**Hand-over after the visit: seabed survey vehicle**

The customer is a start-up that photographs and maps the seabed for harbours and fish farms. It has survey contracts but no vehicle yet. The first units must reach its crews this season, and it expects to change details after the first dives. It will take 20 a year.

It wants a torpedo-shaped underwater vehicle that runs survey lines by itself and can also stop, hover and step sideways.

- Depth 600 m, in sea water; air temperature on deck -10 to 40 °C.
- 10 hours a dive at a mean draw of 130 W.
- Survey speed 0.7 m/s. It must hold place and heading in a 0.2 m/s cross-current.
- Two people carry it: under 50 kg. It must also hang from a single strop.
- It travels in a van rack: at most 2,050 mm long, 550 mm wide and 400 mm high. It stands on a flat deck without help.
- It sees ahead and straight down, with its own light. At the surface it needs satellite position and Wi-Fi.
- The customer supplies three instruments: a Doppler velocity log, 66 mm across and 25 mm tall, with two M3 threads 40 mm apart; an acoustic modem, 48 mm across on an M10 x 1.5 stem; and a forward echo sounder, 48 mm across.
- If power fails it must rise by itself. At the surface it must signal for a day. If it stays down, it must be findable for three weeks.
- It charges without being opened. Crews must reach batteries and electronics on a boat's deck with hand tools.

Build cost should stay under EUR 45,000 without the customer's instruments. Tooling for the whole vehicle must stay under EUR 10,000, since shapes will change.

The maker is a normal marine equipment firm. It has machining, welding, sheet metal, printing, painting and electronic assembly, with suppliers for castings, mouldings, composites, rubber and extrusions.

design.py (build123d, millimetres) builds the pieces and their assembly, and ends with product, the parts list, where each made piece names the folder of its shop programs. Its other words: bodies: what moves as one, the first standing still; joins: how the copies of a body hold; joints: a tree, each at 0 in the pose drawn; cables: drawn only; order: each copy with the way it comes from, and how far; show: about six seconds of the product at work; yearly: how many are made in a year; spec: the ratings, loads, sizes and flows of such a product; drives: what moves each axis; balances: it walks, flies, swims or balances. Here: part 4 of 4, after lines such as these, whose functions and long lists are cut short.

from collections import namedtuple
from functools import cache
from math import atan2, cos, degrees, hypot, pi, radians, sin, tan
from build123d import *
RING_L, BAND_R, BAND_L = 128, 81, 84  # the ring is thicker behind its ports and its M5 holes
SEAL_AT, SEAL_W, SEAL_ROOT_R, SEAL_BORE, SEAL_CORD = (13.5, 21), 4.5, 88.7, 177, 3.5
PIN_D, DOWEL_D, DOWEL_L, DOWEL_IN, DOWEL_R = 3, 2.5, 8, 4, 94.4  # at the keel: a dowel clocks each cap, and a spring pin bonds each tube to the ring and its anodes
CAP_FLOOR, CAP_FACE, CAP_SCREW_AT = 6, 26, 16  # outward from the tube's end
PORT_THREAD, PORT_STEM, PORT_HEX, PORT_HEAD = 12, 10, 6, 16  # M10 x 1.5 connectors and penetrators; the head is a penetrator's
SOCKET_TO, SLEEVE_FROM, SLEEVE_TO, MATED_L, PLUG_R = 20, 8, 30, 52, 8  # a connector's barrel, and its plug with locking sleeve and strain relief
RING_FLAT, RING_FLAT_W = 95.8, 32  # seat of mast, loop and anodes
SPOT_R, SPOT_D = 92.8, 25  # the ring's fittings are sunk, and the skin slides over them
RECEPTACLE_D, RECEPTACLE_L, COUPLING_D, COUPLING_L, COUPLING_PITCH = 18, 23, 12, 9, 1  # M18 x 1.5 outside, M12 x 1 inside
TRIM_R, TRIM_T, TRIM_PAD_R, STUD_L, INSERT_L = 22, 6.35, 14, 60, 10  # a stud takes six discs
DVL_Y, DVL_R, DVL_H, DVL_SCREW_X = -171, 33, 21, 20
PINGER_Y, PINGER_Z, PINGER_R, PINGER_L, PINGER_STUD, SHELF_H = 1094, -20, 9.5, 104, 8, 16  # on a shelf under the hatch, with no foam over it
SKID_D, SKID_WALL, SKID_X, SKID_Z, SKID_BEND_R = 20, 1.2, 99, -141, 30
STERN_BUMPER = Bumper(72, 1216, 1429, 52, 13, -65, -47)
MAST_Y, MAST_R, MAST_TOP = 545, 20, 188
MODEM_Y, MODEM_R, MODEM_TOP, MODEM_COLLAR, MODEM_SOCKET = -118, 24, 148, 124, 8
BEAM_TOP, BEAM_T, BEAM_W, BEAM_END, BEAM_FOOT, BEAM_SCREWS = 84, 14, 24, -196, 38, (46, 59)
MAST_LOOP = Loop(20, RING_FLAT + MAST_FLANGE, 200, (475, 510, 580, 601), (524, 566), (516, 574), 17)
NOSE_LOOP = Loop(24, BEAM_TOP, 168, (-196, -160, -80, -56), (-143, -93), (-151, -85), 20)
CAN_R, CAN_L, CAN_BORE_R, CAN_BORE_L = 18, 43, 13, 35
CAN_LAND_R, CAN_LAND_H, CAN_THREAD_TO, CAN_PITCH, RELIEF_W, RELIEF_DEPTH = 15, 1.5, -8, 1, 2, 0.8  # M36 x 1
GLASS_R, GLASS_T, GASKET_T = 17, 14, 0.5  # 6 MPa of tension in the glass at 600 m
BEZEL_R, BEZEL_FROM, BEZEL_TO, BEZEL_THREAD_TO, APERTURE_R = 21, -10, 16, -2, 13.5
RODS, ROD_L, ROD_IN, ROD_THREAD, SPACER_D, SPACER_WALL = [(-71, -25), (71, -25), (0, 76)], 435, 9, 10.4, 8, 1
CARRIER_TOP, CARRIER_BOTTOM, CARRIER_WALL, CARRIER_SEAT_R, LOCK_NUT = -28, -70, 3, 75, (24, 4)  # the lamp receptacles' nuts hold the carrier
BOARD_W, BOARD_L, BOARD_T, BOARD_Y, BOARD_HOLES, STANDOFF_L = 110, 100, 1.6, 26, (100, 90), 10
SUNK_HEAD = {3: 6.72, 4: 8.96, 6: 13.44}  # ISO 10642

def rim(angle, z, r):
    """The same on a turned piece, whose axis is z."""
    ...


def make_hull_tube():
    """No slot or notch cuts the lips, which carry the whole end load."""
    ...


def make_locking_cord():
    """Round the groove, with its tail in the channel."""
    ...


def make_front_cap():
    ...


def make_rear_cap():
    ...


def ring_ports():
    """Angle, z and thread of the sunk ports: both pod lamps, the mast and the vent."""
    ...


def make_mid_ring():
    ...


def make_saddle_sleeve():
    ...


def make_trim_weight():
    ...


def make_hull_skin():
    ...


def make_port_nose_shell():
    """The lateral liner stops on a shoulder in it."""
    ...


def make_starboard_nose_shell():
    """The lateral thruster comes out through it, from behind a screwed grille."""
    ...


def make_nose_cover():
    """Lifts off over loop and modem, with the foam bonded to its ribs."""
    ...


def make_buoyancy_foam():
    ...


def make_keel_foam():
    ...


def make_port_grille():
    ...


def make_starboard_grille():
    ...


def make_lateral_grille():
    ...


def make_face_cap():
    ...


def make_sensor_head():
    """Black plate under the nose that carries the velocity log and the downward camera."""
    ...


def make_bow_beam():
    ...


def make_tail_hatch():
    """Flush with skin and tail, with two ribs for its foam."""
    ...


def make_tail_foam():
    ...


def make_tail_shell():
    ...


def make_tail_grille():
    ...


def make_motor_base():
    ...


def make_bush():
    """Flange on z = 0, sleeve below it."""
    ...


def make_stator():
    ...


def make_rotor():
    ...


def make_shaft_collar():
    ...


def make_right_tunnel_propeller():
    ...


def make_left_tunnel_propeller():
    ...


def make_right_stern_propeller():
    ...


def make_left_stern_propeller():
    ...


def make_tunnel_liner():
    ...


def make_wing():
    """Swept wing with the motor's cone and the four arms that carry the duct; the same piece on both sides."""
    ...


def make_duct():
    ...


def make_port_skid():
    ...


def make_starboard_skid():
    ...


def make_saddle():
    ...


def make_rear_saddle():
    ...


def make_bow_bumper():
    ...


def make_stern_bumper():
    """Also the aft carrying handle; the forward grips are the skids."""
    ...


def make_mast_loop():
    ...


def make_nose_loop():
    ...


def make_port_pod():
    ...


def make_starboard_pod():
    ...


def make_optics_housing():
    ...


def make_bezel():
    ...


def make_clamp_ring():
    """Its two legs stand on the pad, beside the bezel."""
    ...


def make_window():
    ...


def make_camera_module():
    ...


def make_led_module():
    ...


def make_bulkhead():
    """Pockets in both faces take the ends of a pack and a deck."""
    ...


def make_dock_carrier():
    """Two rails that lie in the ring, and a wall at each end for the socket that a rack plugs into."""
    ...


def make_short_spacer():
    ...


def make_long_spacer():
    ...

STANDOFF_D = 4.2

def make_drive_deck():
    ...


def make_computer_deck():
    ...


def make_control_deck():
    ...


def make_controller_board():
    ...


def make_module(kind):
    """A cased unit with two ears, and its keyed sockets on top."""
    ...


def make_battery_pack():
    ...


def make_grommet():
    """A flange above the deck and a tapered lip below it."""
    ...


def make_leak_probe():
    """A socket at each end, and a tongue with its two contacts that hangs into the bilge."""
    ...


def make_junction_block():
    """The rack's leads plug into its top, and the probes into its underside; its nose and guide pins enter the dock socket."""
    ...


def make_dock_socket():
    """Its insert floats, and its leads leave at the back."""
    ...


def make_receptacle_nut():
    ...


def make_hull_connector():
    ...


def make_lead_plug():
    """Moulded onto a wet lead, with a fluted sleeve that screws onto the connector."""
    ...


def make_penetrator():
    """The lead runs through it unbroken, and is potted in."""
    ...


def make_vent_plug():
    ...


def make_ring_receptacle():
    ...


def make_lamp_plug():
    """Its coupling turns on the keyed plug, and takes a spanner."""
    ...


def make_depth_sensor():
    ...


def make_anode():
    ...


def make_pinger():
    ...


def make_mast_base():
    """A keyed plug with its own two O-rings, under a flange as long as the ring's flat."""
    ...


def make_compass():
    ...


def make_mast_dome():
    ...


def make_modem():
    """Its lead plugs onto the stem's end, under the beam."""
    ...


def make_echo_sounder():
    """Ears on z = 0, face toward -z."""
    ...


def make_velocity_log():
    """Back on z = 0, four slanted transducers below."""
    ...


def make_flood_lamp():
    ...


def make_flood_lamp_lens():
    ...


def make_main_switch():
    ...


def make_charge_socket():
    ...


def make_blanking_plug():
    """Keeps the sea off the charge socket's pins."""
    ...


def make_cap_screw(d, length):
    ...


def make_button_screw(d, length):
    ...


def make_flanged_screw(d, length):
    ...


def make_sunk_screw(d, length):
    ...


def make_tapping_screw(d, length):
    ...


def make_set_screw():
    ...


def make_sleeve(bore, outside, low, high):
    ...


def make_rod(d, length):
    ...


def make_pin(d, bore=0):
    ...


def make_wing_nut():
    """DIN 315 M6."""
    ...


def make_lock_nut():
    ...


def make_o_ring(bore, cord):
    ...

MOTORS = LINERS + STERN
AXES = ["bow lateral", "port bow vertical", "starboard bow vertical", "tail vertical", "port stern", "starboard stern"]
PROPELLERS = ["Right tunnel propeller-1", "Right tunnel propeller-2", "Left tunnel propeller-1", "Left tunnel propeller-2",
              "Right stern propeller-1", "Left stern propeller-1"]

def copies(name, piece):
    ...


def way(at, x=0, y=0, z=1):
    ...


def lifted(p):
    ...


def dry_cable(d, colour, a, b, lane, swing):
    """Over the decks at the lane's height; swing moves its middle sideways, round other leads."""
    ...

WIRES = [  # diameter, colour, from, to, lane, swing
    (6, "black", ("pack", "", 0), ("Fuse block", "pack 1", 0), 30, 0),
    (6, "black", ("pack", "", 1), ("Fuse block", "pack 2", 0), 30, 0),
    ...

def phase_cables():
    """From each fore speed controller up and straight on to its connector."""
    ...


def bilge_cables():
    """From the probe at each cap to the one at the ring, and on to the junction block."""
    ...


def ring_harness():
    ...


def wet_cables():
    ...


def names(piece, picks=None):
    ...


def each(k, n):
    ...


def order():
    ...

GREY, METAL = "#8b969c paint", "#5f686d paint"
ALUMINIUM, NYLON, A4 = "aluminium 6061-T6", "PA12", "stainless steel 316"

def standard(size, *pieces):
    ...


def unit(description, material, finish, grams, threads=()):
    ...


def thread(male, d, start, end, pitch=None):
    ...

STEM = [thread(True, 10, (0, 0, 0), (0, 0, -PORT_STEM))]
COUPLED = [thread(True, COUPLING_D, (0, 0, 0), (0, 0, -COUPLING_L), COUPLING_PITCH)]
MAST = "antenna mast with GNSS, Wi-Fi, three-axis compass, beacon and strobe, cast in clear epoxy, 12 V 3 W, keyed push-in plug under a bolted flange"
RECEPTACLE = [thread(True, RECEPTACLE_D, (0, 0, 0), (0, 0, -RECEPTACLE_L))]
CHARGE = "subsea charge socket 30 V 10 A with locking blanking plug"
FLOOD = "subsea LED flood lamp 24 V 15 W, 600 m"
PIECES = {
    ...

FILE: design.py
    "Hull connector": unit("keyed subsea bulkhead connector M10 with face seal, 12 A or Ethernet, 600 m", ALUMINIUM, "red anodised aluminium", 12,
                           [*STEM, thread(True, COUPLING_D, (0, 0, SOCKET_TO), (0, 0, PORT_HEX), COUPLING_PITCH)]),
    "Lead plug": unit("keyed subsea cable plug with M12 x 1 locking sleeve and moulded strain relief, 600 m", "acetal (POM)", "black rubber", 12,
                      [thread(False, COUPLING_D, (0, 0, SLEEVE_FROM), (0, 0, SOCKET_TO), COUPLING_PITCH)]),
    "Penetrator": unit("potted cable penetrator M10 with face seal, 600 m", ALUMINIUM, "red anodised aluminium", 10, STEM),
    "Ring receptacle": unit("flush subsea receptacle M18 x 1.5 with face seal, tight at 600 m when open", ALUMINIUM, "red anodised aluminium", 16,
                            [*RECEPTACLE, thread(False, COUPLING_D, (0, 0, RING_FLAT - SPOT_R), (0, 0, RING_FLAT - SPOT_R - COUPLING_L - 2), COUPLING_PITCH)]),
    "Mast receptacle": unit("flush subsea receptacle M18 x 1.5 with face seal and plain keyed bore, tight at 600 m when open", ALUMINIUM,
                            "red anodised aluminium", 16, RECEPTACLE),
    "Receptacle nut": unit("gland lock nut M18 x 1.5", "PA6", "black plastic", 1.2, [thread(False, RECEPTACLE_D, (0, 0, 0), (0, 0, -LOCK_NUT[1]))]),
    "Pinger": unit("water-activated locator pinger 37.5 kHz, self-contained, 30 days, 19 x 104, M6 stud, 1000 m", "acetal (POM)", "orange plastic", 55,
                   [thread(True, 6, (0, 0, 0), (0, 0, -PINGER_STUD))]),
    "Lamp plug": unit("keyed subsea plug with M12 x 1 coupling, 600 m", "acetal (POM)", "black rubber", 5, COUPLED),
    "Vent plug": unit("flush vacuum vent and relief plug M10 with face seal", ALUMINIUM, "black anodised aluminium", 6, STEM),
    "Depth sensor": unit("depth sensor 100 bar, 5 V, M10 with face seal", A4, "stainless steel", 16, STEM),
    "Anode": unit("zinc anode 22 x 14", "zinc", "zinc", 32),
    "Hull O-ring": {"bought": f"ORING {SEAL_BORE}x{SEAL_CORD}", "material": "rubber NBR", "finish": "black rubber"},
    "Window O-ring": {"bought": "ORING 30x2", "material": "rubber NBR", "finish": "black rubber"},
    "Clamp O-ring": {"bought": "ORING 36x2", "material": "rubber NBR", "finish": "black rubber"},
    "Grommet": unit("push-in cable grommet for a 20 mm hole, bore 14", "rubber NBR", "black rubber", 1.8),
    "Locking cord": {**unit("nylon locking cord 3 mm", "PA6", "white plastic", 4.5), "flexible": True},
    "Window": unit("borosilicate window 34 x 14", "glass", "clear", 28),
    "Window gasket": unit("acetal shim washer 26 x 30 x 0.5", "acetal (POM)", "black plastic", 0.1),
    "Camera module": unit("Ethernet camera module with lens, 12 V 3 W", ALUMINIUM, "black plastic", 32),
    "Lamp LED module": unit("LED lamp module with driver and reflector, 24 V 15 W", ALUMINIUM, "white plastic", 34),
    "Flood lamp": unit(FLOOD, ALUMINIUM, GREY, 105), "Flood lamp lens": unit(FLOOD, "glass", "white plastic", 20),
    "Antenna mast": unit(MAST, ALUMINIUM, "#d8a020 plastic", 90), "Mast dome": unit(MAST, "acrylic", "clear", 96),
    "Compass": unit(MAST, "FR4", "#d8a020 plastic", 4),
    "Acoustic modem": unit("acoustic modem 12 V 3 W, 600 m, M10 stem with socket", ALUMINIUM, "#2c3a44 plastic", 210,
                           [thread(True, 10, (0, 0, 0), (0, 0, -BEAM_T))]),
    "Echo sounder": unit("forward echo sounder 12 V 1 W, 600 m", "acetal (POM)", GREY, 90),
    "Velocity log": unit("Doppler velocity log, four beams, 12 V 4 W, 600 m", ALUMINIUM, "black plastic", 170,
                         [thread(False, 3, (x, 0, 0), (x, 0, -7)) for x in (DVL_SCREW_X, -DVL_SCREW_X)]),
    "Main switch": unit("subsea rotary main switch 30 V 5 A", "acetal (POM)", "red plastic", 35),
    "Charge socket": unit(CHARGE, "acetal (POM)", "black rubber", 30), "Blanking plug": unit(CHARGE, "acetal (POM)", "black rubber", 4),
    "Battery pack": unit("lithium-ion battery pack 21.6 V 16 Ah with protection board and thermistor", "PVC", "blue plastic", 1850),
    "Speed controller": unit("sensorless brushless speed controller 26 V 30 A", ALUMINIUM, "blue anodised aluminium", 24),
    "Bus block": unit("two-pole busbar terminal block 60 A with three 15 A fuses and throttle signal pins", "PA6", "black plastic", 55),
    "Contactor": unit("DC contactor 50 A, coil 24 V 3 W", "PA6", "black plastic", 85),
    "Fuse block": unit("two-pole fuse block with 40 A, 25 A, 15 A and 5 A fuses", "PA6", "black plastic", 60),
    "Computer": unit("image computer with storage, heat sink and fan, 12 V 25 W", ALUMINIUM, "black anodised aluminium", 290),
    "Converter": unit("DC converter 24 V to 12 V 60 W", ALUMINIUM, "aluminium", 45),
    "Ethernet switch": unit("Ethernet switch, six ports with 12 V power", "ABS", "grey plastic", 28),
    "Inertial unit": unit("inertial unit, three gyros and three accelerometers, USB 5 V", ALUMINIUM, "orange anodised aluminium", 40),
    "Reserve battery": unit("cased reserve lithium battery 11.1 V 1 Ah with 24 V charger, protection board and thermistor", "PVC", "blue plastic", 82),
    "Charge diode": unit("ideal diode module 30 V 15 A", ALUMINIUM, "aluminium", 20),
    "Junction block": unit("multiway connector block with keyed sockets and a blind-mate plug, 30 A power and signal contacts", "PA6", "black plastic", 80),
    "Dock socket": unit("floating blind-mate connector socket with leads, 30 A power and signal contacts", "PA6", "black plastic", 45),
    "Leak probe": unit("leak probe 5 V", "PA6", "white plastic", 2),
    **standard("INSERT M4x8", "Face insert", "Hatch insert"), **standard(f"INSERT M6x{INSERT_L}", "Skid insert", "Trim insert", "Pinger insert"),
    **standard(f"ROD M6x{STUD_L}", "Trim stud, thread lock"), **standard("DIN315 M6", "Trim nut"),
    **standard(f"ISO2338 {DOWEL_D}x{DOWEL_L}", "Dowel"),
    "Bonding pin": unit(f"slotted spring pin ISO 8752, {PIN_D} x {DOWEL_L}", A4, "stainless steel", 0.3),
    "Standoff": {"bought": f"STANDOFF M3x{STANDOFF_L}"},
    "Rack rod": {"bought": f"ROD M5x{ROD_L}", "material": ALUMINIUM, "finish": "aluminium"},
    **standard("ISO7089 M5", "Rack washer"), **standard("ISO7040 M5", "Rack nut"),
    **standard("ISO4026 M3x3", "Collar set screw, thread lock"),
    **standard("ISO4762 M3x6", "Deck screw", "Board screw"), **standard("ISO4762 M3x12", "Motor screw, thread lock"),
    **standard("ISO4762 M4x16", "Pod screw, thread lock"), **standard("ISO4762 M5x16", "Anode screw"),
    **standard("ISO4762 M5x30", "Mast loop screw", "Nose loop screw"), **standard("ISO4762 M6x25", "Beam screw"),
    **standard("ISO7380 M3x8", "Propeller screw, thread lock", "Log screw, thread lock"),
    **standard("ISO7380 M4x12", "Nose screw, thread lock", "Face screw, thread lock"),
    **standard("ISO7380 M4x10", "Tail screw, thread lock"), **standard("ISO7380 M4x8", "Guide screw, thread lock"),
    # The skin's screws come with their lock on, and go in dry: a liquid one would craze the ABS.
    "Skin screw, thread lock": unit("countersunk screw ISO 10642, M3 x 8, with nylon patch DIN 267-28", A4, "stainless steel", 0.6,
                                    [thread(True, 3, (0, 0, (3 - SUNK_HEAD[3]) / 2), (0, 0, -8))]),
    **standard("ISO10642 M4x12", "Hatch screw"),
    **standard("ISO10642 M6x25", "Front saddle screw, thread lock"),
    **{name: unit(f"flanged button head screw ISO 7380-2, M6 x {length}", A4, "stainless steel", grams, [thread(True, 6, (0, 0, 0), (0, 0, -length))])
       for name, length, grams in (("Skid screw, thread lock", 12, 4.4), ("Rear saddle screw, thread lock", 25, 6.7))},
    **standard("TAPPING 3.5x13", "Probe screw", "Junction screw", "Dock screw", "Grille screw", "Duct screw", "Sounder screw", "Lamp screw", "Panel screw",
               "Bow bumper screw"),
    **standard("TAPPING 3.5x22", "Clamp screw"),
    **standard("TAPPING 4.2x16", "Wing screw", "Head screw", "Bow tie screw"), **standard("TAPPING 4.2x32", "Stern bumper screw"),
}
for cap in ("Front cap", "Rear cap"):
    PIECES[cap]["threads"] = [thread(False, 5, (x, y, CAP_FLOOR), (x, y, CAP_FLOOR + ROD_THREAD)) for x, y in RODS]
PIECES["Mid ring"]["threads"] = [thread(False, d, *(tuple(rim(a, z, r).origin) for r in (SPOT_R, BAND_R))) for a, z, d in ring_ports()]
PIECES["Optics housing"]["threads"] = [thread(True, 2 * CAN_R, (0, 0, -CAN_LAND_H), (0, 0, CAN_THREAD_TO), CAN_PITCH)]
PIECES["Bezel"]["threads"] = [thread(False, 2 * CAN_R, (0, 0, BEZEL_FROM), (0, 0, BEZEL_THREAD_TO), CAN_PITCH)]

if __name__ == "__main__":
    small_tapper, large_tapper = make_tapping_screw(3.5, 13), make_tapping_screw(4.2, 16)
    assembly = Compound(children=[
        *copies("Mid ring", make_mid_ring()),  # Mid ring
        *copies("Front cap", make_front_cap()),  # Front cap
        *copies("Rear cap", make_rear_cap()),  # Rear cap
        *copies("Hull tube", make_hull_tube()),  # Hull tube
        *copies("Hull skin", make_hull_skin()),  # Hull skin
        *copies("Port nose shell", make_port_nose_shell()),  # Port nose shell
        *copies("Starboard nose shell", make_starboard_nose_shell()),  # Starboard nose shell
        *copies("Nose cover", make_nose_cover()),  # Nose cover
        *copies("Buoyancy foam", make_buoyancy_foam()),  # Buoyancy foam
        *copies("Keel foam", make_keel_foam()),  # Keel foam
        *copies("Tail foam", make_tail_foam()),  # Tail foam
        *copies("Trim weight", make_trim_weight()),  # Trim weight
        *copies("Face cap", make_face_cap()),  # Face cap
        *copies("Sensor head", make_sensor_head()),  # Sensor head
        *copies("Bow beam", make_bow_beam()),  # Bow beam
        *copies("Tail shell", make_tail_shell()),  # Tail shell
        *copies("Tail hatch", make_tail_hatch()),  # Tail hatch
        *copies("Port grille", make_port_grille()),  # Port grille
        *copies("Starboard grille", make_starboard_grille()),  # Starboard grille
        *copies("Tail grille", make_tail_grille()),  # Tail grille
        *copies("Lateral grille", make_lateral_grille()),  # Lateral grille
        *copies("Port skid", make_port_skid()),  # Port skid
        *copies("Starboard skid", make_starboard_skid()),  # Starboard skid
        *copies("Saddle", make_saddle()),  # Saddle
        *copies("Rear saddle", make_rear_saddle()),  # Rear saddle
        *copies("Saddle sleeve", make_saddle_sleeve()),  # Saddle sleeve
        *copies("Bow bumper", make_bow_bumper()),  # Bow bumper
        *copies("Stern bumper", make_stern_bumper()),  # Stern bumper
        *copies("Mast loop", make_mast_loop()),  # Mast loop
        *copies("Nose loop", make_nose_loop()),  # Nose loop
        *copies("Port pod", make_port_pod()),  # Port pod
        *copies("Starboard pod", make_starboard_pod()),  # Starboard pod
        *copies("Motor base", make_motor_base()),  # Motor base
        *copies("Stator", make_stator()),  # Stator
        *copies("Rotor", make_rotor()),  # Rotor
        *copies("Bush", make_bush()),  # Bush
        *copies("Shaft collar", make_shaft_collar()),  # Shaft collar
        *copies("Right tunnel propeller", make_right_tunnel_propeller()),  # Right tunnel propeller
        *copies("Left tunnel propeller", make_left_tunnel_propeller()),  # Left tunnel propeller
        *copies("Right stern propeller", make_right_stern_propeller()),  # Right stern propeller
        *copies("Left stern propeller", make_left_stern_propeller()),  # Left stern propeller
        *copies("Tunnel liner", make_tunnel_liner()),  # Tunnel liner
        *copies("Wing", make_wing()),  # Wing
        *copies("Duct", make_duct()),  # Duct
        *copies("Optics housing", make_optics_housing()),  # Optics housing
        *copies("Bezel", make_bezel()),  # Bezel
        *copies("Window", make_window()),  # Window
        *copies("Window gasket", make_sleeve(2 * CAN_BORE_R, 2 * CAN_LAND_R, -GASKET_T, 0)),  # Window gasket
        *copies("Camera module", make_camera_module()),  # Camera module
        *copies("Clamp ring", make_clamp_ring()),  # Clamp ring
        *copies("Echo sounder", make_echo_sounder()),  # Echo sounder
        *copies("Velocity log", make_velocity_log()),  # Velocity log
        *copies("Flood lamp", make_flood_lamp()),  # Flood lamp
        *copies("Flood lamp lens", make_flood_lamp_lens()),  # Flood lamp lens
        *copies("Mast dome", make_mast_dome()),  # Mast dome
        *copies("Compass", make_compass()),  # Compass
        *copies("Pinger", make_pinger()),  # Pinger
        *copies("Main switch", make_main_switch()),  # Main switch
        *copies("Charge socket", make_charge_socket()),  # Charge socket
        *copies("Blanking plug", make_blanking_plug()),  # Blanking plug
        *copies("Hull connector", make_hull_connector()),  # Hull connector
        *copies("Lead plug", make_lead_plug()),  # Lead plug
        *copies("Penetrator", make_penetrator()),  # Penetrator
        *copies("Ring receptacle", make_ring_receptacle()),  # Ring receptacle
        *copies("Mast receptacle", make_ring_receptacle()),  # Mast receptacle
        *copies("Receptacle nut", make_receptacle_nut()),  # Receptacle nut
        *copies("Lamp plug", make_lamp_plug()),  # Lamp plug
        *copies("Depth sensor", make_depth_sensor()),  # Depth sensor
        *copies("Vent plug", make_vent_plug()),  # Vent plug
        *copies("Anode", make_anode()),  # Anode
        *copies("Bulkhead", make_bulkhead()),  # Bulkhead
        *copies("Short spacer", make_short_spacer()),  # Short spacer
        *copies("Long spacer", make_long_spacer()),  # Long spacer
        *copies("Rack rod", make_rod(5, ROD_L)),  # Rack rod
        *copies("Battery pack", make_battery_pack()),  # Battery pack
        *copies("Drive deck", make_drive_deck()),  # Drive deck
        *copies("Computer deck", make_computer_deck()),  # Computer deck
        *copies("Control deck", make_control_deck()),  # Control deck
        *copies("Controller board", make_controller_board()),  # Controller board
        *copies("Leak probe", make_leak_probe()),  # Leak probe
        *copies("Junction block", make_junction_block()),  # Junction block
        *copies("Dock carrier", make_dock_carrier()),  # Dock carrier
        *copies("Dock socket", make_dock_socket()),  # Dock socket
        *copies("Lamp LED module", make_led_module()),  # Lamp LED module
        *copies("Acoustic modem", make_modem()),  # Acoustic modem
        *copies("Antenna mast", make_mast_base()),  # Antenna mast
        *copies("Speed controller", make_module("Speed controller")),  # Speed controller
        *copies("Bus block", make_module("Bus block")),  # Bus block
        *copies("Contactor", make_module("Contactor")),  # Contactor
        *copies("Fuse block", make_module("Fuse block")),  # Fuse block
        *copies("Computer", make_module("Computer")),  # Computer
        *copies("Converter", make_module("Converter")),  # Converter
        *copies("Ethernet switch", make_module("Ethernet switch")),  # Ethernet switch
        *copies("Inertial unit", make_module("Inertial unit")),  # Inertial unit
        *copies("Reserve battery", make_module("Reserve battery")),  # Reserve battery
        *copies("Charge diode", make_module("Charge diode")),  # Charge diode
        *copies("Hull O-ring", make_o_ring(SEAL_BORE, SEAL_CORD)),  # Hull O-ring
        *copies("Window O-ring", make_o_ring(30, 2)),  # Window O-ring
        *copies("Clamp O-ring", make_o_ring(2 * CAN_R, 2)),  # Clamp O-ring
        *copies("Grommet", make_grommet()),  # Grommet
        *copies("Locking cord", make_locking_cord()),  # Locking cord
        *copies("Dowel", make_pin(DOWEL_D)),  # Dowel
        *copies("Bonding pin", make_pin(PIN_D, 1.8)),  # Bonding pin
        *copies("Face insert", make_sleeve(4, 5, -8, 0)),  # Face insert
        *copies("Skid insert", make_sleeve(6, 7, -INSERT_L, 0)),  # Skid insert
        *copies("Hatch insert", make_sleeve(4, 5, -8, 0)),  # Hatch insert
        *copies("Trim insert", make_sleeve(6, 7, -INSERT_L, 0)),  # Trim insert
        *copies("Pinger insert", make_sleeve(6, 7, -INSERT_L, 0)),  # Pinger insert
        *copies("Trim stud, thread lock", make_rod(6, STUD_L)),  # Trim stud, thread lock
        *copies("Trim nut", make_wing_nut()),  # Trim nut
        *copies("Standoff", make_sleeve(3, STANDOFF_D, 0, STANDOFF_L)),  # Standoff
        *copies("Rack washer", make_sleeve(5.3, 10, 0, 1)),  # Rack washer
        *copies("Rack nut", make_lock_nut()),  # Rack nut
        *copies("Collar set screw, thread lock", make_set_screw()),  # Collar set screw, thread lock
        *copies("Deck screw", make_cap_screw(3, 6)),  # Deck screw
        *copies("Board screw", make_cap_screw(3, 6)),  # Board screw
        *copies("Motor screw, thread lock", make_cap_screw(3, 12)),  # Motor screw, thread lock
        *copies("Pod screw, thread lock", make_cap_screw(4, 16)),  # Pod screw, thread lock
        *copies("Mast loop screw", make_cap_screw(5, 30)),  # Mast loop screw
        *copies("Nose loop screw", make_cap_screw(5, 30)),  # Nose loop screw
        *copies("Beam screw", make_cap_screw(6, 25)),  # Beam screw
        *copies("Anode screw", make_cap_screw(5, 16)),  # Anode screw
        *copies("Propeller screw, thread lock", make_button_screw(3, 8)),  # Propeller screw, thread lock
        *copies("Log screw, thread lock", make_button_screw(3, 8)),  # Log screw, thread lock
        *copies("Nose screw, thread lock", make_button_screw(4, 12)),  # Nose screw, thread lock
        *copies("Face screw, thread lock", make_button_screw(4, 12)),  # Face screw, thread lock
        *copies("Skid screw, thread lock", make_flanged_screw(6, 12)),  # Skid screw, thread lock
        *copies("Skin screw, thread lock", make_sunk_screw(3, 8)),  # Skin screw, thread lock
        *copies("Hatch screw", make_sunk_screw(4, 12)),  # Hatch screw
        *copies("Guide screw, thread lock", make_button_screw(4, 8)),  # Guide screw, thread lock
        *copies("Tail screw, thread lock", make_button_screw(4, 10)),  # Tail screw, thread lock
        *copies("Front saddle screw, thread lock", make_sunk_screw(6, 25)),  # Front saddle screw, thread lock

        *copies("Rear saddle screw, thread lock", make_flanged_screw(6, 25)),  # Rear saddle screw, thread lock
        *copies("Probe screw", small_tapper),  # Probe screw
        *copies("Junction screw", small_tapper),  # Junction screw
        *copies("Dock screw", small_tapper),  # Dock screw
        *copies("Grille screw", small_tapper),  # Grille screw
        *copies("Duct screw", small_tapper),  # Duct screw
        *copies("Clamp screw", make_tapping_screw(3.5, 22)),  # Clamp screw
        *copies("Sounder screw", small_tapper),  # Sounder screw
        *copies("Lamp screw", small_tapper),  # Lamp screw
        *copies("Panel screw", small_tapper),  # Panel screw
        *copies("Bow bumper screw", small_tapper),  # Bow bumper screw
        *copies("Wing screw", large_tapper),  # Wing screw
        *copies("Head screw", large_tapper),  # Head screw
        *copies("Bow tie screw", large_tapper),  # Bow tie screw
        *copies("Stern bumper screw", make_tapping_screw(4.2, 32)),  # Stern bumper screw
    ])

product = {
    "name": "Hovering underwater survey vehicle (AUV)",
    "yearly": 20,
    "pieces": PIECES,
    "bodies": {"hull": ["Mid ring-1"],
               **{f"{axis} rotor": [PROPELLERS[k], *names("Rotor", [k]), *names("Shaft collar", [k]), *names("Collar set screw, thread lock", [k]),
                                    *names("Propeller screw, thread lock", each(k, 2))]
                  for k, axis in enumerate(AXES)}},
    "joins": [
        *([f"Stator-{k + 1}", f"Motor base-{k + 1}", "glue"] for k in range(6)),
        *([f"Bush-{k + 1}", f"Motor base-{k // 2 + 1}", "press"] for k in range(12)),
        ["Buoyancy foam-1", "Nose cover-1", "glue"], ["Keel foam-1", "Starboard nose shell-1", "glue"], ["Tail foam-1", "Tail hatch-1", "glue"],
        *([name, host, "press"] for name, host in zip(names("Dowel"), ("Front cap-1", "Rear cap-1"))),
        *([pin, host, "press"] for pin, tube in zip(names("Bonding pin"), names("Hull tube")) for host in ("Mid ring-1", tube)),
        # Cameras and lamp are bedded in heat-conducting adhesive, which also keeps them from turning.
        *([name, f"Optics housing-{k + 1}", "glue"] for k, name in enumerate(("Camera module-1", "Lamp LED module-1", "Camera module-2"))),
        *([name, "Face cap-1", "press"] for name in names("Face insert")),
        *([name, "Tail shell-1", "press"] for name in names("Hatch insert") + names("Pinger insert")),
        *([name, host, "press"] for piece in ("Skid insert", "Trim insert")
          for name, host in zip(names(piece), ("Port nose shell-1", "Starboard nose shell-1", "Tail shell-1"))),
        *([name, "Control deck-1", "press"] for name in names("Standoff")),
        *([saddle, skid, "weld"] for saddle in ("Saddle-1", "Rear saddle-1") for skid in ("Port skid-1", "Starboard skid-1")),  # TIG
    ],
    "joints": [{"name": axis, "type": "hinge", "on": "hull", "moves": f"{axis} rotor", "at": lifted(at.position), "axis": way(at)} for axis, at in zip(AXES, MOTORS)],
    "drives": [{"joint": axis, "by": [f"Stator-{k + 1}", f"Rotor-{k + 1}"], "rated": 0.4, "peak": 0.6, "speed": 6 * (3200 if k < 4 else 1800)}
               for k, axis in enumerate(AXES)],
    "balances": True,
    "cables": [dry_cable(*wire) for wire in WIRES] + phase_cables() + bilge_cables() + ring_harness() + wet_cables(),
    "order": order(),
    "show": [
        {"move": {"port bow vertical": 720, "starboard bow vertical": -720, "tail vertical": -1080}, "seconds": 1.2, "steady": True},
        {"light": True, "seconds": 0.4},
        {"move": {"port stern": 1440, "starboard stern": -1440}, "seconds": 1.8, "steady": True},
        {"move": {"bow lateral": 1080, "port stern": 2160, "starboard stern": -720}, "seconds": 1.4, "steady": True},
        {"move": {"port bow vertical": 0, "starboard bow vertical": 0, "tail vertical": 0}, "seconds": 1.2, "steady": True},
    ],
    "spec": {"grams": 40000, "depth_m": 600, "volts": 21.6, "watts": 130, "run_hours": 10, "ip": 68, "use": "sea water, outdoor", "celsius": [-10, 40],
             "loads": [{"on": "Mast loop-1", "newtons": 410, "way": [0, 0, 1], "at": lifted((0, MAST_Y, MAST_LOOP.top))},
                       {"on": "Nose loop-1", "newtons": 250, "way": [0, 0, 1], "at": lifted((0, MODEM_Y, NOSE_LOOP.top))},
                       {"on": "Stern bumper-1", "newtons": 250, "way": [0, 0, 1], "at": lifted((0, STERN_BUMPER.end_y - 5, STERN_BUMPER.bottom))},
                       *({"on": skid, "newtons": 200, "way": [0, 0, 1], "at": lifted((x, -120, SKID_Z - SKID_D / 2))}
                         for skid, x in (("Port skid-1", SKID_X), ("Starboard skid-1", -SKID_X)))]},
}
